Hello,

We need a folding clasp for the metal bracelet of our new sports watch. The people who buy it swim and dive in it, and they complain about clasps that spring open or that can't be let out over a wetsuit. We expect to sell 60,000 a year.

The bracelet is fixed. One half ends in a standard 18 mm end, the other in a 16 mm link. Both use standard spring bars with 0.9 mm tips. Opening the clasp must lengthen the loop by at least 60 mm, so that the watch passes over a large hand.

On the wrist it should be no longer than 55 mm at its shortest setting, no wider than 26 mm over everything, and no thicker than 9 mm over the cover. Please aim for 16 g or less.

Shut, it must hold a pull of 200 N along the bracelet. A knock on one side must not open it, and there must be a second safeguard besides the main catch. The wearer should still open it with wet fingers, with no more than 10 N from each. Reckon on 10,000 openings.

The wearer must be able to let the bracelet out by at least 15 mm without tools or taking the watch off, in steps of 2.5 mm or less, and to tighten it again without unlocking anything. Separately, we want at least 8 mm of adjustment for the first fitting, in steps of 4 mm or less, without removing links. A small tool is fine for that.

It lives in sweat, sunscreen and sea water, against bare skin. It must rinse clean and have no sharp edges.

We're aiming for 8 dollars per assembled clasp. How you make it is up to you.

Kind regards

**Design reasoning**

**What the wrist and the sea ask for**

The main load is the 200 N pull along the bracelet. The wearer's fingers give only 10 N each, so the catch must be a positive hook that the pull doesn't have to be fought to release. A friction snap won't do: one that holds the pull would take far more than 10 N to open, and 10,000 openings would wear it.

**One long fold**

A butterfly clasp has two leaves, each at most 27.5 mm within the 55 mm limit. It needs a catch for each leaf, and a slide drawn out 15 mm would leave at most 12.5 mm in its leaf.

I choose a Z fold: a bottom blade, a middle blade and a cover on two parallel pins. The middle blade's pins are 36 mm apart, and unfolding adds nearly twice that, about 68 mm. The bottom blade runs nearly the full length, so it can also guide the slide.

**Keeping the pull out of the thin blade**

The obvious load path is cover, middle blade, bottom blade. But the middle blade is arched and 0.6 mm thick. Near its hinge it is only 4.6 mm wide and stands 1.6 mm off the line between its pins. At 200 N it would see 200 × 1.6 / 0.276 mm³ = 1,160 MPa there, far over the 760 MPa at which its half-hard 301 yields.

So the pull takes a shortcut. A stud welded to the bottom blade has a conical collar that sits in a 4.1 mm hole in the floor of the cover's housing, with 0.15 mm of play. The middle blade springs through that play, then the collar shares the load; I estimate that it takes about half of the 200 N. The cone leans 25°, because the cover leaves on an arc that leans about 23° there. Its price is lift: at most 200 × tan 25° = 93 N without friction, which the catch holds down.

**A catch that needs two fingers**

A single button opens with a single knock. I use two identical push plates, one from each side. Each reaches past the stud and hooks it from the far side, so springs that push the buttons out also close the hooks. Each hook lies 0.4 mm under the 2.2 mm head and clears it by 0.4 mm after 0.8 mm of stroke. One button alone leaves the other hook engaged.

Two coil springs lie between the plates. At 1.13 N/mm each and 2.2 mm of compression, a full press takes 2 × 1.13 × 2.2 = 5 N per button before friction. The buttons stand 1.6 mm proud of the cover, which gives 23 mm over all.

The second safeguard is a lock that flips over the cover from a pin in the bottom blade. Dimples in its arms spring 0.15 mm over the cover's sides and snap into cups in the ends of the cover pin. If both buttons are pressed by accident, the cover still has to overcome that snap before it can rise.

**Letting it out over a wetsuit**

A fold-out link of 15 mm gives one step of 15 mm, where 2.5 mm is asked. I use a curved rack that slides under the bottom blade, with nine clicks of 2 mm.

A pawl drops a tooth 0.7 mm into the rack. Its front is square to the pull and its back slopes at 45°, so the slide clicks inward with the lock shut but can't creep out. The pawl's beak leans on the edge of a window in the bottom blade, so the pull bypasses the pawl's pin. To let the bracelet out, the wearer opens the lock and presses it 11.5° further back. Its heels lift the pawl while the cover stays latched. At full extension a headed pin meets the end of its slot.

For the first fitting, the cover's walls have four pairs of spring bar holes at 3.3 mm pitch.

**Steel where titanium would crack**

Titanium would help the mass, but the cover has tight edges: 0.8 mm sheet with a 0.4 mm inside radius stretches its outer skin by 0.8 / (2 × 0.4 + 0.8) = 50%. Grade 2 titanium wants about twice the sheet inside, so 2.4 mm outside. From the lock's seat at that radius, the bend would run down into the button slots and pivot holes.

Milling the cover from titanium avoids the bend and saves some grams, but minutes of machine time don't fit an 8 dollar clasp. So the cover and its housing are annealed 316L, which also lets them be welded together. The bottom blade, stud, pins and push plates are 316.

The slide is 0.9 mm half-hard 301, because its bracelet ears and rack bars are highly stressed. The middle blade is half-hard 301 too, for the thrust that the collar leaves it. The lock stays grade 2 titanium: it isn't welded, and the lower stiffness keeps the snap light. The pawl is hardened 420.

**Press tools for 60,000 a year**

- Cover: drawn with wide radii, annealed, restruck to its final edges, then side-pierced and drilled for its pivot, so that no hole is distorted by forming.
- Blades and slide: blanked, pierced and pressed. The rack's slots are 1.1 mm with 0.9 mm bars, no narrower than the sheet is thick.
- Housing: folded over a mandrel, with an inside radius of one thickness.
- Push plates: blanked with one outline, then ground with a ramp under the hook.
- Pawl: metal injection moulded, since its hubs, shelf and tooth would take many cuts.
- Lock: dimpled, notched and bent in a progressive die, then drilled in line for its pin.
- Stud: turned in one chucking. Pins are headed from wire, except the plain hinge pin, which is cut to length.

Springs are coiled to order from 301 wire. Cut pieces are tumbled for the skin, and no finish is plated on.

**Putting it together**

1. Weld the housing into the cover. Slide in the plates and springs as a set and push up the two stop tabs.
2. Weld the stud to the bottom blade. Slide in the rack, drop its stop pin through the slot and weld it from the wrist side.
3. Fit the lock, pawl and pawl spring on the lock pin and flare it with end play.
4. Lay the middle blade and hinge pin in the open knuckles and curl them shut.
5. Join the cover to the middle blade with the cover pin and flare it.

**Check against the brief**

- Bracelet ends: met. There is 18.2 mm in the cover and 16.2 mm between the ears, with 1.0 and 1.1 mm holes.
- Loop gain of 60 mm: met, about 68 mm.
- Length 55 mm: met, 48 mm with the slide in.
- Width 26 mm: met, 23 mm over the buttons.
- Thickness 9 mm: met, about 8 mm at the worst place over the cover.
- Mass 16 g: **missed**, 20 g. This is the price of the pressed steel. My question to the buyer: will 20 g do, or is a milled titanium cover worth its higher price? The housing welded into it would have to be milled titanium too. Together they save about 0.83 cm³ × (8.0 − 4.5) g/cm³ = 2.9 g, which leaves 17.1 g, still over.
- Pull of 200 N: to be tested. At 200 N, ears 2.58 mm high would see an estimated 640 MPa at their roots against a yield of 760, which is short of the usual margin of 1.5. So they are 3.3 mm high, which brings the stress down to 640 × 2.58 / 3.3 = 500 MPa, just inside the 760 / 1.5 = 507 MPa allowed. One percent on an estimate doesn't show that margin: the stress must be worked out on the ears as drawn, and their sheet thickened if it comes out higher. In 316 the middle blade would reach yield near its hinge at about 40 N of thrust and take a set of up to 0.1 mm after 200 N. In half-hard 301 it yields there only at 200 × 760 / 1,160 = 131 N, while the collar leaves it about 100 N and still backs it up beyond that. The pull test must confirm that share, and the blade's curls need a bend test. The floor keeps only 0.4 mm of collar once the cover has lifted, so sheet thickness and neck length need control.
- One-sided knock: met, since the other hook stays engaged.
- Second safeguard: to be tested, since the lock holds the cover by its snap alone.
- 10 N per finger: to be tested. The springs take 5 N; friction comes on top. The lock has to be lifted out of its snap first, and that force isn't worked out yet; if it is over 10 N, the dimples must be shallower.
- 10,000 openings: to be tested.
- Letting out: met, 18 mm in 2 mm steps, and it tightens with the lock shut.
- First fitting: met, 9.9 mm in 3.3 mm steps.
- Sea water and skin: to be tested. Nothing is sealed, so it rinses through. The 420 pawl is the weak spot in salt water; 17-4PH is the next choice if it rusts. To carry the ears, the slide's end wall reaches 3.2 mm below the rack's underside, so a wearing trial must show that its edge doesn't press.
- 8 dollars: not costed. Pressed sheet, one plate outline for both buttons and a moulded pawl serve it.

Two further limits: the lock will bend if it is forced back with about 20 N, and the open blades can be bent by forcing them round backward. The first stays open, since a thumb can press that hard when letting the bracelet out: the lock must be made stiffer where it stops against the cover. The lock's bends, at 1.7 times its thickness, need a bend test on each strip.

The model below has the pressed steel cover. I won't release it before the buyer has answered on mass, since that decides whether the cover stays pressed or is milled.

design.py (build123d, millimetres) builds the pieces and their assembly, and ends with product, the parts list, where each made piece names the folder of its shop programs. Its other words: bodies: what moves as one, the first standing still; joins: how the copies of a body hold; joints: a tree, each at 0 in the pose drawn; after: joints that move first; holds_by: the pair that keeps a setting, or hand, or load; lifted: off the floor for this move; stops: copies that meet at the end of a range; followers: pushed along until they touch; springs: their two ends; order: each copy with the way it comes from, and how far; show: about six seconds of the product at work; bends: pressed aside as the other moves; part_of: the larger machine; yearly: how many are made in a year; spec: the ratings, loads, sizes and flows of such a product; turn: leaves its place by turning; aside: pushed off its place meanwhile.

FILE: design.py
"""Folding watch clasp with push buttons, safety lock and ratchet extension."""
from functools import cache
from math import asin, atan2, cos, degrees, hypot, pi, radians, sin, tan

from build123d import *


def polar(radius, angle, centre=(0, 0)):
    """A place in the side view; the angle counts from straight up toward +x."""
    return Vector(centre) + Vector(sin(radians(angle)), cos(radians(angle))) * radius


# Places are (x, z) from the centre of the wrist arc; names that end in _A are angles, in _Y half widths.
WRIST_R = 50
WRIST = Vector(0, 0)
PLAY = 0.1
THICK, THIN, SLIDE_T = 0.8, 0.6, 0.9                                  # sheet of the cover; of blades and lock; of the extension
BEND_R, FLAT = 1.5 * THIN, 0.7                                        # to the middle of the sheet; straight between two bends
CORNER_R = 0.4

# Pins, of drawn wire, quarter hard. Those of cover and lock have hollow ends, which a light tool flares.
PIN_D = 1.2                                                           # shanks
PIN_HOLE = PIN_D + PLAY
PIN_HEAD_D, PIN_RIM = 1.6, 0.05
PIN_BORE, PIN_BORE_L, CUP_D, CUP_SLOPE = 0.7, 0.7, 1.3, 20
PIN_SINK = PIN_HEAD_D + 2 * PIN_RIM
CURL_PLAY = 0.05                                                      # curls are sized on a mandrel, so that the cover comes down on the stud
CURL_R, CURL, CURL_TIP = (PIN_D + CURL_PLAY + THIN) / 2, 255, 0.7
COVER_PIN, LOCK_PIN = Vector(-2, 53.1), Vector(-7.5, 52)
HINGE_R, HINGE_A = 50.9, 38.5
HINGE_PIN = polar(HINGE_R, HINGE_A)
HINGE_Z = HINGE_PIN.Y - CURL_R - THIN / 2                             # underside of the hinge
FLOOR_Z = HINGE_Z - 0.72                                              # underside of the extension's ears, which are 3.3 high to bear the pull

# Cover
BRACELET_W = 18                                                       # standard 18 mm bracelet end
INSIDE_Y = BRACELET_W / 2 + PLAY
INNER_R = THICK / 2                                                   # inside every bend of the cover, restruck after annealing
COVER_Y, EDGE_R = INSIDE_Y + THICK, INNER_R + THICK
NOSE_C, NOSE_R, NOSE_A = Vector(-3.8, 46.1), 10, -31
PANEL_C, PANEL_R, PANEL_A = Vector(4, 16), 40, 30
SEAT_X0, SEAT_X1, SEAT_Z = -1.9, 6.1, 55.3
SEAT_SLOPE = 50
POCKET = [(6.7, 3.6), (7.4, 3.7), (8.6, 2.5)]
POCKET_Z, POCKET_DRAFT, POCKET_R = 54.9, 52, 0.1
WALL_R, WALL_TAIL_R = 51.6, 2.5
WALL_NOTCH, WALL_NOTCH_R = Vector(-3.4, 53.4), 0.6
ADJUST_D, ADJUST_R, ADJUST_A, ADJUST_STEP, ADJUST_N = 1.0, 53.1, 12.3, 3.55, 4  # for standard spring bars with 0.9 tips
ADJUST_HOLES = [polar(ADJUST_R, ADJUST_A + i * ADJUST_STEP) for i in range(ADJUST_N)]

# Push plates and their springs
BUTTON = Vector(3.25, 52.9)
PLATE_W, PLATE_T = 5.6, 1.0
BUTTON_Y, BUTTON_CROWN, BUTTON_R = 11.5, 0.3, 1.2
BUTTON_SLOT = (PLATE_W + 2 * PLAY, PLATE_T + 2 * PLAY)
STROKE, ARM_X, HOOK_Y0, HOOK_Y1 = 0.8, 1.55, 0.7, 2.9
RAMP_X, RAMP_H, RAMP_SLOPE, NOTCH_X = 1.35, 0.75, 25, 1.0             # lead-in under the hook; stop notch
SPRING_D, SPRING_WIRE, SPRING_COILS = 1.1, 0.2, 17
SPRING_L, SPRING_FREE, SPRING_X, SPRING_SLOT = 6.2, 6.8, 0.9, 1.3

# Housing
HOUSING_T, HOUSING_FLAT, HOUSING_SEAM = 0.6, 5.3, 0.2
HOUSING_GAP = PLATE_T + 2 * PLAY
ROOF_WINDOW, FLOOR_HOLE = (3.5, 2.6), 4.1
TAB_X0, TAB_X1, TAB_Y, TAB_W, TAB_RISE = 1.1, 2.55, 5.9, 1.5, 45      # lanced in the flat, edgewise to the plates' travel

# Latch stud: its head holds the cover down; its collar sits in the housing's floor and takes the bracelet's pull
STUD_X, STUD_D, STUD_NECK, DOME_H = BUTTON.X + 0.25, 2.2, 1.3, 0.7
SPIGOT_D, SPIGOT_L = 2.0, 0.5
COLLAR_SLOPE, COLLAR_GAP = 25, 0.15                                   # it leans as the cover rises about the blades' hinge
BOSS_Z = 50.8
NECK_Z1 = BUTTON.Y + HOUSING_GAP / 2 + PLAY / 2 - BOSS_Z
NECK_Z0 = NECK_Z1 - HOUSING_GAP                                       # a short neck keeps the floor on the collar when the pull lifts the cover
FOOT_R = FLOOR_HOLE / 2 - COLLAR_GAP + (BUTTON.Y - HOUSING_GAP / 2 - HOUSING_T - BOSS_Z) * tan(radians(COLLAR_SLOPE))
COLLAR_R = FOOT_R - NECK_Z0 * tan(radians(COLLAR_SLOPE))
STUD_H = NECK_Z1 + DOME_H
DOME_R = (STUD_D**2 / 4 + DOME_H**2) / (2 * DOME_H)

# Bottom blade: a sunken bed between two lands, whose edges wrap round the extension
STEP, STEP_Y0, STEP_Y1, STEP_R = 0.5, 5.0, 5.6, 0.6
BED_R = WRIST_R + PLAY + THIN / 2
LAND_R = BED_R + STEP
GUIDE_PLAY = 0.15                                                     # above and below the extension
LIP_Y, LIP_R = 6.2, LAND_R - THIN - SLIDE_T - 2 * GUIDE_PLAY
BLADE_Y, LAND_Y, GUIDE_R = 7.8, 6.5, 0.8
BLADE_A0, GUIDE_A0 = -12, -2.5                                        # the lips begin where the rails of the shut extension have their full height
GUIDE_X1, BLADE_X1 = 31.2, 32.6
KNUCKLE_Y0, KNUCKLE_Y1, KNUCKLE_GAP = 2.4, 4.7, 0.6
KNUCKLE_DIP_A, KNUCKLE_CURL = 36, 290
LUG_R, LUG_L, WING_Y, WING_A1 = 1.25, 3.2, 7.8, -3.5                  # a wing carries each lug of the lock pin
BLADE_LINE = [(STEP_Y0, BED_R), (STEP_Y1, LAND_R)]
WALL_Y, LUG_Y = BLADE_Y - THIN / 2, COVER_Y - THIN / 2
KNUCKLE_R = (PIN_D + THIN) / 2

# Middle blade
MIDDLE_R = BED_R + THIN + 1.5 * PLAY
MIDDLE_Y, TONGUE_Y = 4.5, KNUCKLE_Y0 - PLAY
JOGGLE_A, JOGGLE_RUN = 33.6, 1.7
HEAD_Y, HEAD_Z, SHOULDER_L = INSIDE_Y - PLAY, 52.4, 3.0
MIDDLE_WINDOW_X, MIDDLE_WINDOW = STUD_X + 2 * PLAY, (5.8, 5.3)

# Extension
SLIDE_R = BED_R - THIN / 2 - GUIDE_PLAY                               # its top
SLIDE_Y, RAIL_SHIFT = 6.8, 0.35
END_X, END_A, END_SLOPE, END_R = -26.7, -30.3, 32, 2 * SLIDE_T
EAR_Y, EAR_L, EAR_R, EAR_HOLE = 9.0, 3.65, 2 * SLIDE_T, 1.1           # for a standard 16 mm link end on a spring bar with 0.9 tips
FLARE_Y, FLARE_H = EAR_Y - EAR_R, 1.5                                 # the slide widens into the roots of the ears
RACK_PITCH, RACK_SLOTS, RACK_A, RACK_CLICKS = 2.0, 14, -2.5, 9
RACK_STEP = degrees(RACK_PITCH / SLIDE_R)
TRAVEL = (RACK_CLICKS + 0.1) * RACK_STEP                              # a little past the last click
SLOT_L, SLOT_W, SLOT_RAMP = 1.1, 2.5, 0.4
TAIL_A = 14.3
END_CREASE = polar(SLIDE_R, END_A)
END_CORNER = Vector(END_X, END_CREASE.Y - (END_CREASE.X - END_X) * tan(radians(END_SLOPE)))
EAR_TOP = END_CORNER.Y - END_R * tan(radians(45 - END_SLOPE / 2))
EAR_EYE = Vector(END_X - EAR_L + (EAR_TOP - FLOOR_Z) / 2, (EAR_TOP + FLOOR_Z) / 2)

# Stop pin: its head runs in a slot of the bed, and takes the pull when the extension is right out
STOP_D, STOP_H, STOP_SHANK, STOP_A = 2.2, 0.7, 1.6, 10
STOP_W = STOP_D + 4 * PLAY
STOP_A0, STOP_A1 = STOP_A + degrees(2 * PLAY / BED_R), STOP_A + TRAVEL - degrees(2 * PLAY / BED_R)

# Pawl, from the lock pin, and its spring. The tooth is a key between the rack and the window of the bed; the loose bore spares the pin.
PAWL_Y, PAWL_L, PAWL_LIFT = 8.7, 3.6, 11.5
PAWL_TAIL = (2.1, 0.5)                                                # lands on the bottom blade at full lift
HUB_R, HUB_BORE, SHELF_Z, GUSSET_X = 1.25, 1.4, 0.65, 1.9             # the heels of the lock lift the shelf
BEAK_Y, BEAK_Z = 2.3, -1.9
SHOULDER_X, SHOULDER_Y, SHOULDER_Z = 2.8, 3.6, -1.45                  # the shoulder rests on the bed
BEAK_TOP = [(5.5, -1.6), (4.35, -0.75)]                               # passes under the curl of the middle blade
TOOTH_X, TOOTH_W, TOOTH_H, TOOTH_FLAT = BEAK_TOP[0][0], 2.1, 0.9, 0.35
TOOTH_TIP = Vector(TOOTH_X - TOOTH_H * (LOCK_PIN.X + TOOTH_X) / SLIDE_R, BEAK_Z - TOOTH_H)  # its face is square to the rack
PAWL_WINDOW_X, PAWL_WINDOW = LOCK_PIN.X + PAWL_L, (2.6, 2 * BEAK_Y + 3 * PLAY)
COIL_NOTCH_Y, COIL_NOTCH, POST_Z = 2.7, 1.4, 1.9                      # a leg of the spring bears high on the post, which spares the pin
COIL_WIRE, COIL_R, COIL_TURNS, COIL_PITCH = 0.6, 1.2, 6, 0.7
COIL_IN, COIL_OUT, COIL_PRELOAD = 20, 85, 38
BED_LEG, PAWL_LEG = 3.1, 2.2
COIL_C = LOCK_PIN + polar(COIL_R - (COIL_WIRE + PIN_D) / 2, -60)      # its legs push it against the pin
COIL_SWEEP = 360 * COIL_TURNS + COIL_OUT - COIL_IN
COIL_L = COIL_PITCH * COIL_SWEEP / 360

# Safety lock, as closed, from its pin
LOCK_OPEN = 97
LOCK_BEND_R = 1.0
LOCK_Y = COVER_Y + PLAY + THIN
LOCK_PIN_Y, LOCK_SINK = LOCK_Y + 1.5 * PLAY, 2.0                      # deep countersinks leave the arms room to spread
BRIDGE_X0, BRIDGE_X1, BRIDGE_Z = 8.4, 13.1, SEAT_Z - LOCK_PIN.Y
CORNER_X0, CORNER_RUN = 6.4, 1.2                                      # the bridge widens into the arms
NAIL_L, NAIL_Y, NAIL_RISE = 0.7, 4.7, 20                              # the lip turns up over the nail pocket
ARM_FRONT = [(12.8, 1.5), (7.8, 1.5), (5.9, -0.4), (4.5, -0.4), (3.9, 0), (2.4, 0), (1.7, -0.7), (0.9, -1.7)]
ARM_BACK = [(-1.7, -0.2), (-1.0, 1.3), (1.0, 2.0), (3.6, BRIDGE_Z - LOCK_BEND_R)]
HEEL_AT, HEEL_W, HEEL_TIP_Y = 2.1, 2.0, 8.0                           # tip of the heel
HEEL = Rot(0, 0, -LOCK_OPEN) * Pos(HEEL_AT, SHELF_Z - HEEL_W / 2)     # where its bend starts; x points along it
DETENT = 0.15                                                         # each arm springs so far over the cover, and stays sprung in the cup of the cover pin
DIMPLE, DIMPLE_D, DIMPLE_H = COVER_PIN - LOCK_PIN, 0.8, PLAY + DETENT


def spot(place, y=0):
    return Vector(place.X, y, place.Y)


def near(items, *points):
    return [min(items, key=lambda item: (item.center() - Vector(p)).length) for p in points]


def tangent(angle, radius):
    """The plane that touches the wrist arc at this angle."""
    return Plane(Rot(0, angle, 0) * Pos(0, 0, radius))


def wrap(circles, first, last):
    """The arcs (centre, radius, start, sweep) of a strip led round circles, clockwise where the radius is negative; first and last are the sweeps of its end arcs."""
    ways = [degrees(atan2((b - a).Y, (b - a).X) - asin((rb - ra) / (b - a).length)) for (a, ra), (b, rb) in zip(circles, circles[1:])]
    hands = [1 if r > 0 else -1 for _, r in circles]
    ways = [ways[0] - hands[0] * first, *ways, ways[-1] + hands[-1] * last]
    return [(c, abs(r), w0 - 90 * h, h * (h * (w1 - w0) % 360)) for (c, r), h, w0, w1 in zip(circles, hands, ways, ways[1:])]


def strip(arcs, run_in=0, run_out=0):
    """Side view of thin sheet that follows the arcs, with straight ends."""
    with BuildSketch() as side:
        with BuildLine():
            bends = [CenterArc(*arc) for arc in arcs]
            for a, b in zip(bends, bends[1:]):
                Line(a @ 1, b @ 0)
            if run_in:
                Line(bends[0] @ 0 - (bends[0] % 0) * run_in, bends[0] @ 0)
            if run_out:
                Line(bends[-1] @ 1, bends[-1] @ 1 + (bends[-1] % 1) * run_out)
        trace(line_width=THIN)
    return side.sketch


def folded(points, t, radius):
    """Section of sheet whose middle runs through the points."""
    with BuildSketch() as cut:
        with BuildLine():
            FilletPolyline(*points, radius=radius)
        trace(line_width=t)
    return cut.sketch


def both_sides(half):
    return [(-y, z) for y, z in half[::-1]] + half


def arched(section, a0, a1):
    """A section (y, radius) swept along the wrist arc."""
    with BuildPart() as arch:
        with BuildSketch(Plane.YZ.rotated((0, a0, 0))):
            add(section)
        revolve(axis=Axis.Y, revolution_arc=a1 - a0)
    return arch.part


@cache
def cover_form(inset):
    """All that lies under the cover's outer face (inset 0) or its inner face (inset THICK)."""
    nose = [polar(NOSE_R, a, NOSE_C) for a in (NOSE_A - 15, 0, 18)]
    panel = [polar(PANEL_R, a, PANEL_C) for a in (0, 15, PANEL_A + 5)]
    seat = [Vector(SEAT_X0, SEAT_Z), Vector(SEAT_X1, SEAT_Z)]
    with BuildSketch() as profile:
        with BuildLine():
            ThreePointArc(*nose)
            Line(nose[-1], panel[0])
            ThreePointArc(*panel)
            Polyline(panel[-1], (panel[-1].X, FLOOR_Z), (nose[0].X, FLOOR_Z), nose[0])
        make_face()
        Polygon(*seat, polar(4, 90 - SEAT_SLOPE, seat[1]), polar(4, SEAT_SLOPE - 90, seat[0]), align=None, mode=Mode.SUBTRACT)
        fillet(profile.vertices().sort_by(Axis.Y)[-2:], EDGE_R)
        fillet(near(profile.vertices(), *seat), INNER_R)
        if inset:
            offset(amount=-inset, kind=Kind.INTERSECTION)
    with BuildPart() as form:
        with BuildSketch(Plane.XZ):
            add(profile.sketch)
        extrude(amount=COVER_Y - inset, both=True)
        fillet(form.faces().filter_by(Plane.XZ).edges().filter_by_position(Axis.Z, WRIST_R - 2, 2 * WRIST_R), EDGE_R - inset)
        with BuildSketch(Plane.XY.offset(POCKET_Z - inset)):        # nail pocket
            Polygon(*[(x, -y) for x, y in POCKET], *POCKET[::-1], align=None)
            offset(amount=POCKET_R + inset * tan(radians(45 - POCKET_DRAFT / 2)))
        extrude(amount=2, taper=-POCKET_DRAFT, mode=Mode.SUBTRACT)
        rim = [e for e in form.edges(Select.LAST) if all(v.Z > POCKET_Z - inset + PLAY and abs(v.Y) < COVER_Y * 0.6 for v in e.vertices())]
        fillet(rim, EDGE_R - inset)
        fillet(form.faces().filter_by(Plane.XY).sort_by(Axis.Z)[-2].edges(), INNER_R + inset)
    return form.part


def make_cover():
    with BuildPart() as cover:
        add(cover_form(0))
        add(cover_form(THICK), mode=Mode.SUBTRACT)
        with BuildSketch(Plane.XZ) as wall:
            nose = polar((WALL_NOTCH.Y - NOSE_C.Y) / cos(radians(NOSE_A)), NOSE_A, NOSE_C)
            Polygon(nose, WALL_NOTCH, (WALL_NOTCH.X, PANEL_C.Y), PANEL_C, polar(WRIST_R, PANEL_A, PANEL_C), polar(2 * NOSE_R, NOSE_A, NOSE_C), align=None)
            Circle(WALL_R, mode=Mode.SUBTRACT)
            fillet(near(wall.vertices(), WALL_NOTCH, (WALL_NOTCH.X, WALL_R)), WALL_NOTCH_R)
            fillet(wall.vertices().sort_by(Axis.Y)[0], WALL_TAIL_R)
            with Locations(*ADJUST_HOLES):
                Circle(ADJUST_D / 2, mode=Mode.SUBTRACT)
            with Locations(BUTTON):
                Rectangle(*BUTTON_SLOT, mode=Mode.SUBTRACT)
        extrude(amount=LOCK_Y, both=True, mode=Mode.INTERSECT)
        with Locations(*[Plane(spot(COVER_PIN, s * COVER_Y), z_dir=(0, s, 0)) for s in (-1, 1)]):
            CounterSinkHole(PIN_HOLE / 2, PIN_SINK / 2, 2 * THICK, 90)
    return cover.part


def make_housing(tabs=True):
    """Flat tube for the push plates. Its two stop tabs lie flat in the floor until the plates are in."""
    mid = (HOUSING_GAP + HOUSING_T) / 2
    with BuildPart() as housing:
        with BuildSketch(Plane.XZ):
            SlotCenterToCenter(HOUSING_FLAT, HOUSING_GAP + 2 * HOUSING_T)
            SlotCenterToCenter(HOUSING_FLAT, HOUSING_GAP, mode=Mode.SUBTRACT)
            with Locations((0, mid)):
                Rectangle(HOUSING_SEAM, 2 * HOUSING_T, mode=Mode.SUBTRACT)
        extrude(amount=INSIDE_Y, both=True)
        with BuildSketch():
            RectangleRounded(*ROOF_WINDOW, CORNER_R)
        extrude(amount=2 * mid, mode=Mode.SUBTRACT)
        with Locations((STUD_X - BUTTON.X, 0, 0)):
            Cylinder(FLOOR_HOLE / 2, 2 * mid, align=(Align.CENTER, Align.CENTER, Align.MAX), mode=Mode.SUBTRACT)
        for side in [Plane.XZ.rotated((0, 0, turn)).offset(TAB_Y) for turn in (0, 180) if tabs]:
            with BuildSketch(side):
                with Locations((-TAB_X1, -mid)):
                    Rectangle(TAB_X1 - TAB_X0, HOUSING_T, align=(Align.MIN, Align.CENTER))
            extrude(amount=TAB_W, mode=Mode.SUBTRACT)
            with BuildSketch(side):
                with BuildLine():
                    root = CenterArc((-TAB_X1, 0), mid, -90, TAB_RISE)
                    PolarLine(root @ 1, TAB_X1 - TAB_X0 - root.length, TAB_RISE)
                trace(line_width=HOUSING_T)
            extrude(amount=TAB_W)
    return housing.part


def plate_outline():
    """Button at -y; the arm passes the stud, and the hook holds it from the far side."""
    x, front, pocket = PLATE_W / 2, -HOOK_Y1 - 2 * STROKE, -HOOK_Y1 - SPRING_L
    notch, left, right = -TAB_Y - TAB_W - STROKE, SPRING_X - SPRING_SLOT / 2, SPRING_X + SPRING_SLOT / 2
    tips = [(-x, BUTTON_CROWN - BUTTON_Y), (x, BUTTON_CROWN - BUTTON_Y)]
    with BuildSketch() as outline:
        with BuildLine():
            ThreePointArc(tips[0], (0, -BUTTON_Y), tips[1])
            Polyline(tips[1], (x, front), (right, front), (right, pocket), (left, pocket), (left, front), (-ARM_X, front),
                     (-ARM_X, HOOK_Y0), (ARM_X - PLAY, HOOK_Y0), (ARM_X - PLAY, HOOK_Y1), (-x, HOOK_Y1),
                     (-x, -TAB_Y), (-NOTCH_X, -TAB_Y), (-NOTCH_X, notch), (-x, notch), tips[0])
        make_face()
        fillet(outline.vertices().filter_by_position(Axis.Y, pocket - PLAY, HOOK_Y1 + PLAY), 0.2 * PLATE_T)
        fillet(near(outline.vertices(), *tips), BUTTON_R)
    return outline.sketch


def make_push_plate():
    with BuildPart() as plate:
        add(plate_outline())
        extrude(amount=PLATE_T / 2, both=True)
        with BuildSketch(Plane.YZ.offset(-RAMP_X)):                 # ramp under the hook
            with Locations((HOOK_Y0, -PLATE_T / 2)):
                Polygon((0, 0), (RAMP_H * tan(radians(RAMP_SLOPE)), 0), (0, RAMP_H), align=None)
        extrude(amount=2 * ARM_X, mode=Mode.SUBTRACT)
    return plate.part


def make_button_spring():
    with BuildPart() as spring:
        with BuildSketch():
            Circle(SPRING_D / 2)
            Circle(SPRING_D / 2 - SPRING_WIRE, mode=Mode.SUBTRACT)
        extrude(amount=SPRING_L)
    return spring.part


def turned(profile):
    with BuildPart() as part:
        with BuildSketch(Plane.XZ):
            Polygon(*profile, align=None)
        revolve(axis=Axis.Z)
    return part.part


def make_latch_stud():
    """Domed head on a conical collar; the spigot locates it on the boss of the bottom blade."""
    with BuildPart() as stud:
        with BuildSketch(Plane.XZ):
            with BuildLine():
                Polyline((0, STUD_H), (0, -SPIGOT_L), (SPIGOT_D / 2, -SPIGOT_L), (SPIGOT_D / 2, 0), (FOOT_R, 0), (COLLAR_R, NECK_Z0),
                         (STUD_NECK / 2, NECK_Z0), (STUD_NECK / 2, NECK_Z1), (STUD_D / 2, NECK_Z1))
                RadiusArc((0, STUD_H), (STUD_D / 2, NECK_Z1), DOME_R)
            make_face()
        revolve(axis=Axis.Z)
    return stud.part


def knuckle_arcs(curl, lead=1):
    dip = polar(hypot(BED_R - BEND_R, FLAT / 2), KNUCKLE_DIP_A)
    return wrap([(WRIST, -BED_R), (dip, -BEND_R), (HINGE_PIN, KNUCKLE_R)], lead, curl)


KNUCKLE_A = 90 - knuckle_arcs(0)[0][2]
OPEN_CURL = 180 - knuckle_arcs(0)[2][2] % 360 + 180


def boss(inset):
    """The cone under the outer or inner face of the stud's boss."""
    radius = FOOT_R + PLAY / 2 - inset * tan(pi / 8)
    return Pos(STUD_X, 0, BOSS_Z - inset - 0.5) * Cone(radius + 1, radius, 1, mode=Mode.PRIVATE)


def cropped(part, x):
    """The blade's hinge end, trimmed square and clear of the knuckles' underside."""
    return part.split(Plane.YZ.offset(x), Keep.BOTTOM).split(Plane.XY.offset(HINGE_Z + PLAY))

def make_bottom_blade(shut=True):
    """Its lips are shut over a gauge, its knuckles round the hinge pin."""
    guide = [(LAND_Y, LAND_R), (WALL_Y, LAND_R), (WALL_Y, LIP_R), (LIP_Y, LIP_R)]
    if not shut:
        guide[2:] = [(WALL_Y, LIP_R - WALL_Y + LIP_Y + GUIDE_R * (2 - pi / 2))]
    knuckle = strip(knuckle_arcs(KNUCKLE_CURL)) if shut else strip(knuckle_arcs(OPEN_CURL), 0, radians(KNUCKLE_CURL - OPEN_CURL) * KNUCKLE_R)
    with BuildPart() as side:
        add(arched(folded([(LAND_Y, LAND_R), (LUG_Y, LAND_R), (LUG_Y, LAND_R + 4)], THIN, GUIDE_R), BLADE_A0, GUIDE_A0))
        with BuildSketch(Plane.XZ) as lug:
            with Locations(LOCK_PIN - Vector(0, LUG_R)):
                Rectangle(LUG_L, 4 * LUG_R)
            fillet(lug.vertices().group_by(Axis.Y)[-1], LUG_R)
            with Locations(LOCK_PIN):
                Circle(PIN_HOLE / 2, mode=Mode.SUBTRACT)
        extrude(amount=-LOCK_Y, mode=Mode.INTERSECT)
        with BuildSketch(Plane.YZ.rotated((0, BLADE_A0, 0))):
            with Locations((LAND_Y, LAND_R)):
                Rectangle(WING_Y - LAND_Y, THIN, align=(Align.MIN, Align.CENTER))
        revolve(axis=Axis.Y, revolution_arc=WING_A1 - BLADE_A0)
        add(cropped(arched(folded(guide, THIN, GUIDE_R), GUIDE_A0, 45), GUIDE_X1))
    with BuildPart() as blade:
        add(cropped(arched(folded(both_sides([*BLADE_LINE, (LAND_Y, LAND_R)]), THIN, STEP_R), BLADE_A0, 45), BLADE_X1))
        with BuildSketch(Plane.YZ.rotated((0, KNUCKLE_A, 0))):
            with Locations((0, BED_R)):
                Rectangle(2 * (KNUCKLE_Y1 + KNUCKLE_GAP), 4)
        extrude(amount=6, mode=Mode.SUBTRACT)
        with BuildSketch(Plane.XZ.offset(KNUCKLE_Y0), Plane.XZ.offset(-KNUCKLE_Y1)):
            add(knuckle)
        extrude(amount=KNUCKLE_Y1 - KNUCKLE_Y0)
        add([side.part, side.part.mirror(Plane.XZ)])
        add(boss(0) - Cylinder(BED_R, 2 * BLADE_Y, rotation=(90, 0, 0), mode=Mode.PRIVATE))
        add(boss(THIN), mode=Mode.SUBTRACT)
        with BuildSketch(Plane.XY.offset(BED_R)):
            with Locations((STUD_X, 0)):
                Circle((SPIGOT_D + PLAY) / 2)
            with Locations((PAWL_WINDOW_X + PAWL_WINDOW[0] / 2, 0)):
                RectangleRounded(*PAWL_WINDOW, CORNER_R / 2)
            with Locations((polar(BED_R - THIN, KNUCKLE_A).X, 0)):    # beside and between the knuckles
                Rectangle(8, 2 * KNUCKLE_Y0, align=(Align.MIN, Align.CENTER))
                with GridLocations(0, 2 * KNUCKLE_Y1 + KNUCKLE_GAP, 1, 2):
                    Rectangle(8, KNUCKLE_GAP, align=(Align.MIN, Align.CENTER))
        extrude(amount=15, both=True, mode=Mode.SUBTRACT)
        with BuildSketch(Plane.YZ.rotated((0, STOP_A0, 0))):        # slot for the stop pin
            with Locations((0, BED_R)):
                Rectangle(STOP_W, 2 * THIN)
        revolve(axis=Axis.Y, revolution_arc=STOP_A1 - STOP_A0, mode=Mode.SUBTRACT)
        with Locations(tangent(STOP_A0, BED_R), tangent(STOP_A1, BED_R)):
            Hole(STOP_W / 2, THIN)
    return blade.part


def middle_arcs():
    riser = Vector(COVER_PIN.X + CURL_R + BEND_R, hypot(MIDDLE_R + BEND_R, FLAT))
    up = polar(hypot(MIDDLE_R + BEND_R, FLAT), JOGGLE_A)
    over = polar(HINGE_R + CURL_R - BEND_R, JOGGLE_A + degrees(JOGGLE_RUN / HINGE_R))
    return wrap([(COVER_PIN, -CURL_R), (riser, BEND_R), (WRIST, -MIDDLE_R), (up, BEND_R), (over, -BEND_R), (HINGE_PIN, -CURL_R)], CURL, CURL)


def make_middle_blade():
    arcs = middle_arcs()
    with BuildPart() as blade:
        with BuildSketch(Plane.XZ.offset(TONGUE_Y), Plane.XZ.offset(-HEAD_Y)):
            add(strip(arcs[:3], CURL_TIP, SHOULDER_L))
        extrude(amount=HEAD_Y - TONGUE_Y)
        with BuildSketch(Plane.XZ.offset(MIDDLE_Y), Plane.XZ.offset(-MIDDLE_Y - HEAD_Y)):
            with Locations((COVER_PIN.X + CURL_R - THIN / 2 - PLAY / 2, HEAD_Z)):
                Rectangle(WRIST_R, WRIST_R, align=(Align.MIN, Align.MAX))
        extrude(amount=HEAD_Y, mode=Mode.SUBTRACT)
        with BuildSketch(Plane.XZ):
            add(strip(arcs, CURL_TIP, CURL_TIP))
        extrude(amount=TONGUE_Y, both=True)
        with BuildSketch(Plane.XY.offset(MIDDLE_R)):                # the stud passes through
            with Locations((MIDDLE_WINDOW_X, 0)):
                SlotOverall(*MIDDLE_WINDOW)
        extrude(amount=1, both=True, mode=Mode.SUBTRACT)
    return blade.part


RACK = [tangent(RACK_A - i * RACK_STEP, SLIDE_R) for i in range(RACK_SLOTS)]


@cache
def slide_form(inset):
    """All that lies under the extension's top face (inset 0) or its underside (inset SLIDE_T)."""
    shift = RAIL_SHIFT + (inset - SLIDE_T / 2) * tan(atan2(STEP, STEP_Y1 - STEP_Y0) / 2)
    rail = [(STEP_Y0 + shift, SLIDE_R - inset), (STEP_Y1 + shift, SLIDE_R + STEP - inset)]
    with BuildSketch() as section:
        Polygon(*both_sides([*rail, (2 * SLIDE_Y, SLIDE_R + STEP - inset), (2 * SLIDE_Y, 30)]), align=None)
        fillet(near(section.vertices(), *both_sides(rail)), STEP_R)
    with BuildSketch() as profile:
        high = polar(WRIST_R, 90 - END_SLOPE, END_CORNER)
        Polygon((END_X, 0), (WRIST_R, 0), (WRIST_R, high.Y), high, END_CORNER, align=None)
        fillet(near(profile.vertices(), END_CORNER), END_R)
        if inset:
            offset(amount=-inset, kind=Kind.INTERSECTION)
    with BuildPart() as form:
        add(arched(section.sketch, -45, 30))
        with BuildSketch(Plane.XZ):
            add(profile.sketch)
        extrude(amount=3 * SLIDE_Y, both=True, mode=Mode.INTERSECT)
    return form.part


def slot_ramp():
    """The coined lead-in of a rack slot: on its ends and on the side that lifts the pawl."""
    with BuildPart() as ramp:
        with BuildSketch(Plane.XY.offset(-SLOT_RAMP)):
            with Locations((-PLAY, 0)):
                RectangleRounded(SLOT_L - 3 * PLAY, SLOT_W - PLAY, CORNER_R / 2)
        with BuildSketch(Plane.XY.offset(SLOT_RAMP)):
            with Locations((-SLOT_RAMP, 0)):
                RectangleRounded(SLOT_L + 2 * SLOT_RAMP, SLOT_W + 4 * SLOT_RAMP, 2 * CORNER_R)
        loft()
    return ramp.part


def ear_line(length):
    x, y = END_X + SLIDE_T / 2, EAR_Y - SLIDE_T / 2
    return [(x, SLIDE_Y), (x, y), (END_X - length, y)]


def make_extension():
    """Rack with two rails and the bracelet's ears."""
    with BuildPart() as ear:
        with BuildSketch(Plane.XY.offset(FLOOR_Z)):
            add(folded(ear_line(EAR_L), SLIDE_T, EAR_R - SLIDE_T / 2))
        extrude(amount=EAR_TOP - FLOOR_Z)
        fillet(ear.edges().filter_by(Axis.Y).group_by(Axis.X)[0], 1)
        with Locations(Plane(spot(EAR_EYE, EAR_Y), z_dir=(0, 1, 0))):
            Hole(EAR_HOLE / 2, 2 * SLIDE_T)
    with BuildPart() as slide:
        add(slide_form(0))
        add(slide_form(SLIDE_T), mode=Mode.SUBTRACT)
        with BuildSketch(Plane.XZ):
            tail = polar(2 * WRIST_R, TAIL_A)
            Polygon((-WRIST_R, FLOOR_Z), polar(FLOOR_Z / cos(radians(TAIL_A)), TAIL_A), tail, (-WRIST_R, tail.Y), align=None)
        extrude(amount=FLARE_Y, both=True, mode=Mode.INTERSECT)
        with BuildSketch(Plane.YZ):
            Polygon(*both_sides([(SLIDE_Y, 2 * WRIST_R), (SLIDE_Y, EAR_TOP + FLARE_H), (FLARE_Y, EAR_TOP), (FLARE_Y, 0)]), align=None)
        extrude(amount=WRIST_R, both=True, mode=Mode.INTERSECT)
        add([ear.part, ear.part.mirror(Plane.XZ)])
        with BuildSketch(*RACK[:-1]):                               # the last, on the bend, is only coined
            RectangleRounded(SLOT_L, SLOT_W, CORNER_R / 2)
        extrude(amount=2 * SLIDE_T, both=True, mode=Mode.SUBTRACT)
        with Locations(*RACK):
            add(slot_ramp(), mode=Mode.SUBTRACT)
        with Locations(tangent(STOP_A, SLIDE_R)):
            Hole(STOP_SHANK / 2, 2 * SLIDE_T)
    return slide.part


STOP_PROFILE = [(0, -SLIDE_T), (STOP_SHANK / 2, -SLIDE_T), (STOP_SHANK / 2, 0), (STOP_D / 2, 0), (STOP_D / 2, STOP_H), (0, STOP_H)]


def make_stop_pin():
    """Put in through the slot of the bed once the extension lies in its guide."""
    return turned(STOP_PROFILE)


def make_pawl():
    """Two hubs with tails, a shelf for the heels of the lock, and a beak whose tooth is square to the pull and ramped to the push."""
    back = PAWL_L + PLAY / 2
    with BuildPart() as pawl:
        with BuildSketch(Plane.XZ):
            Circle(HUB_R)
            Polygon((0, 0), polar(HUB_R, 120), (GUSSET_X, SHELF_Z), (PAWL_L, SHELF_Z), (PAWL_L, HUB_R), (0, HUB_R), align=None)
            Polygon((0, 0), polar(HUB_R, -60), (-PAWL_TAIL[0], PAWL_TAIL[1] - HUB_R), (-PAWL_TAIL[0], -HUB_R), (0, -HUB_R), align=None)
            Circle(HUB_BORE / 2, mode=Mode.SUBTRACT)
        extrude(amount=PAWL_Y, both=True)
        with Locations((COIL_NOTCH, 0, 0)):
            Box(2 * PAWL_L, 2 * COIL_NOTCH_Y, 4 * HUB_R, align=(Align.MAX, Align.CENTER, Align.CENTER), mode=Mode.SUBTRACT)
        with BuildSketch(Plane.XZ):
            Polygon((SHOULDER_X, POST_Z), (COIL_NOTCH, POST_Z), (COIL_NOTCH, -2 * PLAY), (SHOULDER_X, SHOULDER_Z), (PAWL_L, SHOULDER_Z), (PAWL_L, HUB_R), align=None)
        extrude(amount=SHOULDER_Y, both=True)
        with BuildSketch(Plane.XZ):
            Polygon((PAWL_L, SHOULDER_Z), (back, SHOULDER_Z), (back, BEAK_Z), (TOOTH_X, BEAK_Z), *BEAK_TOP, (PAWL_L, HUB_R), align=None)
        extrude(amount=BEAK_Y, both=True)
        with BuildSketch(Plane.XZ):
            foot = TOOTH_TIP - Vector(TOOTH_FLAT, 0)
            Polygon((TOOTH_X, BEAK_Z), (foot.X - TOOTH_H, BEAK_Z), foot, TOOTH_TIP, align=None)
        extrude(amount=TOOTH_W / 2, both=True)
    return pawl.part


def coil_path():
    """Wound about z; one leg bears on the bed of the bottom blade, the other on the pawl."""
    coil = Edge.make_helix(COIL_PITCH, COIL_L, COIL_R).moved(Location((0, 0, -COIL_L / 2), (0, 0, COIL_IN - 90)))
    return [Edge.make_line(coil @ 0 - (coil % 0) * BED_LEG, coil @ 0), coil, Edge.make_line(coil @ 1, coil @ 1 + (coil % 1) * PAWL_LEG)]


def make_pawl_spring():
    with BuildPart() as spring:
        for path in coil_path():
            with BuildSketch(Plane(path @ 0, z_dir=path % 0)):
                Circle(COIL_WIRE / 2)
            sweep(path=path, is_frenet=True)
    return spring.part


def arm_outline():
    """Side view of an arm of the lock, between its two bends."""
    top = BRIDGE_Z - LOCK_BEND_R
    heel = [(HEEL * Pos(0, side * HEEL_W / 2)).position for side in (-1, 1)]
    with BuildSketch() as arm:
        Polygon((BRIDGE_X1, top), *ARM_BACK[::-1], *heel, *ARM_FRONT[::-1], align=None)
        fillet(near(arm.vertices(), *ARM_BACK[:-1], *ARM_FRONT), CORNER_R)
    return arm.sketch


def bridge_outline():
    y = LOCK_Y - THIN - LOCK_BEND_R
    half = [(BRIDGE_X0, y - CORNER_RUN), (CORNER_X0, y), (BRIDGE_X1, y)]
    with BuildSketch() as bridge:
        Polygon(*[(x, -y) for x, y in half], *half[::-1], align=None)
    return bridge.sketch


def lip_outline():
    """The nail lip, beyond its bend."""
    with BuildSketch() as lip:
        Polygon((0, -NAIL_Y), (NAIL_L, NAIL_L - NAIL_Y), (NAIL_L, NAIL_Y - NAIL_L), (0, NAIL_Y), align=None)
        fillet(lip.vertices().group_by(Axis.X)[-1], CORNER_R)
    return lip.sketch


def make_safety_lock():
    inside, outer = LOCK_Y - THIN, LOCK_BEND_R + THIN
    with BuildPart() as lock:
        with BuildSketch(Plane.XZ.offset(inside)):
            add(arm_outline())
        extrude(amount=THIN)
        with BuildSketch(Plane.XY.offset(BRIDGE_Z - LOCK_BEND_R)):
            with Locations((CORNER_X0 - CORNER_R, -LOCK_Y)):
                Rectangle(BRIDGE_X1 - CORNER_X0 + CORNER_R, THIN, align=Align.MIN)
        revolve(axis=Axis((0, LOCK_BEND_R - inside, BRIDGE_Z - LOCK_BEND_R), (-1, 0, 0)), revolution_arc=90)
        with BuildSketch(Plane.XZ):                                 # rounded where the arm springs
            with Locations((CORNER_X0, BRIDGE_Z - LOCK_BEND_R)):
                RectangleRounded(BRIDGE_Z, BRIDGE_Z, CORNER_R, align=(Align.MAX, Align.MIN))
        extrude(amount=2 * LOCK_Y, mode=Mode.SUBTRACT)
        with BuildSketch(Plane(Plane.XZ.location * HEEL * Rot(-90, 0, 0))):      # the heel turns in under the pawl
            with BuildLine():
                turn = CenterArc((0, outer - LOCK_Y), outer - THIN / 2, -90, 90)
                Line(turn @ 1, (outer - THIN / 2, -HEEL_TIP_Y))
            trace(line_width=THIN)
        extrude(amount=HEEL_W / 2, both=True)
        for y, mode in ((inside, Mode.ADD), (LOCK_Y, Mode.SUBTRACT)):
            with Locations(Plane(spot(DIMPLE, DIMPLE_H / 2 - y), z_dir=(0, 1, 0))):
                Cone(DIMPLE_D / 2 + DIMPLE_H, DIMPLE_D / 2, DIMPLE_H, mode=mode)
        with Locations(Plane.XZ.offset(LOCK_Y)):
            CounterSinkHole(PIN_HOLE / 2, LOCK_SINK / 2, 2 * THIN, 90)
        mirror(about=Plane.XZ)
        with BuildSketch(Plane.XY.offset(BRIDGE_Z)):
            add(bridge_outline())
        extrude(amount=THIN)
        kick = Axis((BRIDGE_X1, 0, BRIDGE_Z + outer), (0, -1, 0))
        with BuildSketch(Plane.YZ.offset(BRIDGE_X1)):
            with Locations((0, BRIDGE_Z + THIN / 2)):
                Rectangle(2 * NAIL_Y, THIN)
        revolve(axis=kick, revolution_arc=NAIL_RISE)
        with BuildSketch(Plane(Pos(kick.position) * Rot(0, -NAIL_RISE, 0) * Pos(0, 0, -outer))):
            add(lip_outline())
        extrude(amount=THIN)
    return lock.part


def pin_head(z):
    """Flared head with a cup and a hollow, from the shank to the axis."""
    cup = (CUP_D - PIN_BORE) / 2 * tan(radians(CUP_SLOPE))
    return [(PIN_D / 2, z - (PIN_SINK - PIN_D) / 2), (PIN_HEAD_D / 2, z - PIN_RIM), (PIN_HEAD_D / 2, z), (CUP_D / 2, z),
            (PIN_BORE / 2, z - cup), (PIN_BORE / 2, z - PIN_BORE_L), (0, z - PIN_BORE_L)]


def riveted_pin(half):
    return turned([(r, -z) for r, z in pin_head(half)[::-1]] + pin_head(half))


def make_cover_pin():
    """The cups in its heads take the dimples of the lock."""
    return riveted_pin(COVER_Y)


def make_lock_pin():
    """Flared with end play, so that the arms of the lock can spread over the cover."""
    return riveted_pin(LOCK_PIN_Y)


def make_hinge_pin():
    with BuildPart() as pin:
        Cylinder(PIN_D / 2, 2 * KNUCKLE_Y1)
    return pin.part


def at(place, y=0):
    """From the wrist arc's centre to the floor's frame."""
    return spot(place, y) - Vector(0, 0, FLOOR_Z)


if __name__ == "__main__":
    plate, spring = make_push_plate(), make_button_spring()
    latch = [Location(at(BUTTON), (0, 0, turn)) for turn in (0, 180)]
    assembly = Compound(children=[
        Location(at(WRIST)) * make_bottom_blade(),  # Bottom blade-1
        Location(at(Vector(STUD_X, BOSS_Z))) * make_latch_stud(),  # Latch stud-1
        Location(at(WRIST)) * make_extension(),  # Extension-1
        Location(at(polar(SLIDE_R, STOP_A)), (0, STOP_A, 0)) * make_stop_pin(),  # Stop pin-1
        Location(at(WRIST)) * make_middle_blade(),  # Middle blade-1
        Location(at(HINGE_PIN), (90, 0, 0)) * make_hinge_pin(),  # Hinge pin-1
        Location(at(LOCK_PIN)) * make_pawl(),  # Pawl-1
        Location(at(COIL_C), (90, 0, 0)) * make_pawl_spring(),  # Pawl spring-1
        Location(at(LOCK_PIN), (0, -LOCK_OPEN, 0)) * make_safety_lock(),  # Safety lock-1
        Location(at(LOCK_PIN), (90, 0, 0)) * make_lock_pin(),  # Lock pin-1
        Location(at(WRIST)) * make_cover(),  # Cover-1
        Location(at(COVER_PIN), (90, 0, 0)) * make_cover_pin(),  # Cover pin-1
        Location(at(BUTTON)) * make_housing(),  # Housing-1
        *[side * plate for side in latch],  # Push plate
        *[side * Location((SPRING_X, -HOOK_Y1, 0), (90, 0, 0)) * spring for side in latch],  # Button spring
    ])

TITANIUM, STEEL, SPRING_STEEL = "titanium grade 2", "stainless steel 316", "stainless spring steel 301"
HARD_STEEL = "stainless steel 420"
PRESSED = {"near button": STROKE, "far button": STROKE}
FOLD, SWING, PULL = 321, 166, 200


def made(folder, material=STEEL, **more):
    return {"folder": folder, "material": material, "finish": "titanium" if material == TITANIUM else "stainless steel", **more}


def button_spring(n, side, own, other):
    x = Vector(BUTTON.X + side * SPRING_X, BUTTON.Y)
    return {"copy": f"Button spring-{n}", "from": [other, at(x, -side * HOOK_Y1)], "to": [own, at(x, -side * (HOOK_Y1 + SPRING_L))]}


COIL_TIPS = [at(COIL_C) + tip.rotate(Axis.X, 90) for tip in (coil_path()[0] @ 0, coil_path()[2] @ 1)]

product = {
    "name": "Folding watch clasp with push buttons, safety lock and ratchet extension",
    "yearly": 60000,
    "pieces": {
        "Bottom blade": made("bottom_blade", set=True),
        "Latch stud": made("latch_stud"),
        "Extension": made("extension", SPRING_STEEL),  # half hard
        "Stop pin": made("stop_pin"),
        "Middle blade": made("middle_blade", SPRING_STEEL),  # half hard
        "Hinge pin": made("hinge_pin"),
        "Pawl": made("pawl", HARD_STEEL),
        "Pawl spring": made("pawl_spring", SPRING_STEEL),
        "Safety lock": made("safety_lock", TITANIUM, flexible=True),
        "Lock pin": made("lock_pin", set=True),
        "Cover": made("cover"),  # annealed 316L strip
        "Cover pin": made("cover_pin", set=True),
        "Housing": made("housing", set=True),  # likewise
        "Push plate": made("push_plate"),
        "Button spring": made("button_spring", SPRING_STEEL),
    },
    "bodies": {
        "bottom blade": ["Bottom blade-1", "Latch stud-1", "Hinge pin-1", "Lock pin-1", "Pawl spring-1"],  # the lock pin is captive in the lugs and free to turn
        "extension": ["Extension-1", "Stop pin-1"],
        "pawl": ["Pawl-1"],
        "lock": ["Safety lock-1"],
        "middle blade": ["Middle blade-1"],
        "cover": ["Cover-1", "Cover pin-1", "Housing-1"],
        "near plate": ["Push plate-1", "Button spring-1"],  # each spring lies loose between both plates
        "far plate": ["Push plate-2", "Button spring-2"],
    },

    "joins": [
        ["Latch stud-1", "Bottom blade-1", "weld"],  # pulsed laser under argon, round the foot
        ["Stop pin-1", "Extension-1", "weld"],  # likewise, from the wrist side
        ["Hinge pin-1", "Bottom blade-1", "crimp"],  # the tips of the lands also stand before its ends
        ["Cover pin-1", "Cover-1", "stake"],
        ["Housing-1", "Cover-1", "weld"],  # pulsed laser under argon, at both ends of the tube; a gauge through both wall slots locates it
    ],
    "joints": [
        {"name": "lock", "type": "hinge", "on": "bottom blade", "moves": "lock", "at": at(LOCK_PIN), "axis": [0, 1, 0], "range": [-PAWL_LIFT, LOCK_OPEN], "holds_by": ["Safety lock-1", "Cover pin-1"]},
        {"name": "pawl", "type": "hinge", "on": "bottom blade", "moves": "pawl", "at": at(LOCK_PIN), "axis": [0, -1, 0], "range": [0, PAWL_LIFT + 0.5]},
        # The lock need only be pressed back to draw the extension out; pushed in, it clicks under the pawl
        {"name": "extension", "type": "hinge", "on": "bottom blade", "moves": "extension", "at": at(WRIST), "axis": [0, 1, 0], "range": [0, TRAVEL], "after": {"lock": -PAWL_LIFT}, "holds_by": ["Pawl-1", "Extension-1"], "lifted": True},
        # The latch holds the blades only when folded; open, they swing freely
        {"name": "fold", "type": "hinge", "on": "bottom blade", "moves": "middle blade", "at": at(HINGE_PIN), "axis": [0, 1, 0], "range": [0, FOLD], "after": PRESSED, "holds_by": ["Push plate-1", "Latch stud-1"], "lifted": True},
        {"name": "cover", "type": "hinge", "on": "middle blade", "moves": "cover", "at": at(COVER_PIN), "axis": [0, -1, 0], "range": [0, SWING], "after": {**PRESSED, "fold": 90}, "holds_by": ["Push plate-2", "Latch stud-1"]},
        {"name": "near button", "type": "slide", "on": "cover", "moves": "near plate", "at": at(BUTTON), "axis": [0, 1, 0], "range": [0, STROKE]},
        {"name": "far button", "type": "slide", "on": "cover", "moves": "far plate", "at": at(BUTTON), "axis": [0, -1, 0], "range": [0, STROKE]},
    ],
    "stops": [
        *[{"joint": joint, "at": end, "between": [f"Push plate-{n}", "Housing-1"]} for n, joint in enumerate(PRESSED, 1) for end in (0, STROKE)],
        *[{"joint": "extension", "at": end, "between": ["Stop pin-1", "Bottom blade-1"]} for end in (0, TRAVEL)],
        {"joint": "lock", "at": LOCK_OPEN, "between": ["Safety lock-1", "Cover-1"]},
        {"joint": "lock", "at": -PAWL_LIFT, "between": ["Safety lock-1", "Cover-1"]},
        *[{"joint": "pawl", "at": end, "between": ["Pawl-1", "Bottom blade-1"]} for end in (0, PAWL_LIFT + 0.5)],
    ],
    "followers": [{"joint": "pawl", "between": ["Pawl-1", "Extension-1", "Safety lock-1"], "toward": -1}],
    "bends": [["Safety lock-1", "Cover-1"], ["Safety lock-1", "Cover pin-1"]],
    "springs": [
        button_spring(1, 1, "near plate", "far plate"),
        button_spring(2, -1, "far plate", "near plate"),
        {"copy": "Pawl spring-1", "from": ["bottom blade", COIL_TIPS[0]], "to": ["pawl", COIL_TIPS[1]]},
    ],
    "order": [
        {"put": ["Cover-1"]},
        {"put": ["Housing-1"], "from": [0, 0, -1], "travel": 10},
        {"group": "buttons", "steps": [
            {"put": ["Push plate-1"]},
            {"put": ["Push plate-2"], "from": [0, 0, 1], "travel": 3},
            {"put": ["Button spring-1", "Button spring-2"], "from": [0, 0, 1], "travel": 3}]},
        {"put": ["@buttons"], "from": [0, -1, 0], "travel": 24},
        {"group": "link", "steps": [{"put": ["Middle blade-1"]}, {"put": ["Hinge pin-1"], "from": [0, -1, 0], "travel": 16}]},
        {"group": "blades", "steps": [
            {"put": ["Bottom blade-1"]},
            {"put": ["Latch stud-1"], "from": [0, 0, 1], "travel": 6},
            {"put": ["Extension-1"], "turn": {"at": at(WRIST), "axis": [0, 1, 0], "angle": -27}, "from": [-1, 0, 0], "travel": 5},
            {"put": ["Stop pin-1"], "from": spot(polar(1, STOP_A)), "travel": 6},
            {"put": ["Safety lock-1"], "from": [0, 0, 1], "travel": 8},
            {"put": ["Pawl-1"], "from": [0, 0, 1], "travel": 20},
            {"put": ["Pawl spring-1"], "from": [0, 0, 1], "travel": 20},
            {"put": ["Lock pin-1"], "from": [0, -1, 0], "travel": 24},
            {"put": ["@link"], "from": [0, 0, 1], "travel": 30}]},  # laid into the open knuckles
        {"put": ["@blades"], "from": [-0.3, 0, -1], "travel": 20, "aside": {"Push plate-1": [0, STROKE, 0], "Push plate-2": [0, -STROKE, 0]}},
        {"put": ["Cover pin-1"], "from": [0, -1, 0], "travel": 24},
    ],
    "show": [
        {"move": {"lock": -PAWL_LIFT}, "seconds": 0.4},
        {"move": {"extension": RACK_CLICKS * RACK_STEP}, "seconds": 1},
        {"move": {"lock": 0, **PRESSED}, "seconds": 0.4},
        {"move": {"fold": 140}, "seconds": 1},
        {"move": {"cover": 130}, "seconds": 0.6},
        {"move": {"cover": 0}, "seconds": 0.6},
        {"move": {"fold": 0}, "seconds": 1},
        {"move": {"near button": 0, "far button": 0}, "seconds": 0.3},
        {"move": {"lock": LOCK_OPEN}, "seconds": 0.8},
    ],
    "part_of": "watch bracelet",
    # The pull is that of a band round the wrist, which bears on the blades' underside
    "spec": {"size": [63, 23, None], "grams": 20, "loads": [
        {"on": "Extension-1", "newtons": PULL, "way": spot(polar(1, END_A - 90)), "at": at(EAR_EYE)},
        {"on": "Cover-1", "newtons": PULL, "way": spot(polar(1, ADJUST_A + 90)), "at": at(ADJUST_HOLES[0])}]},
}
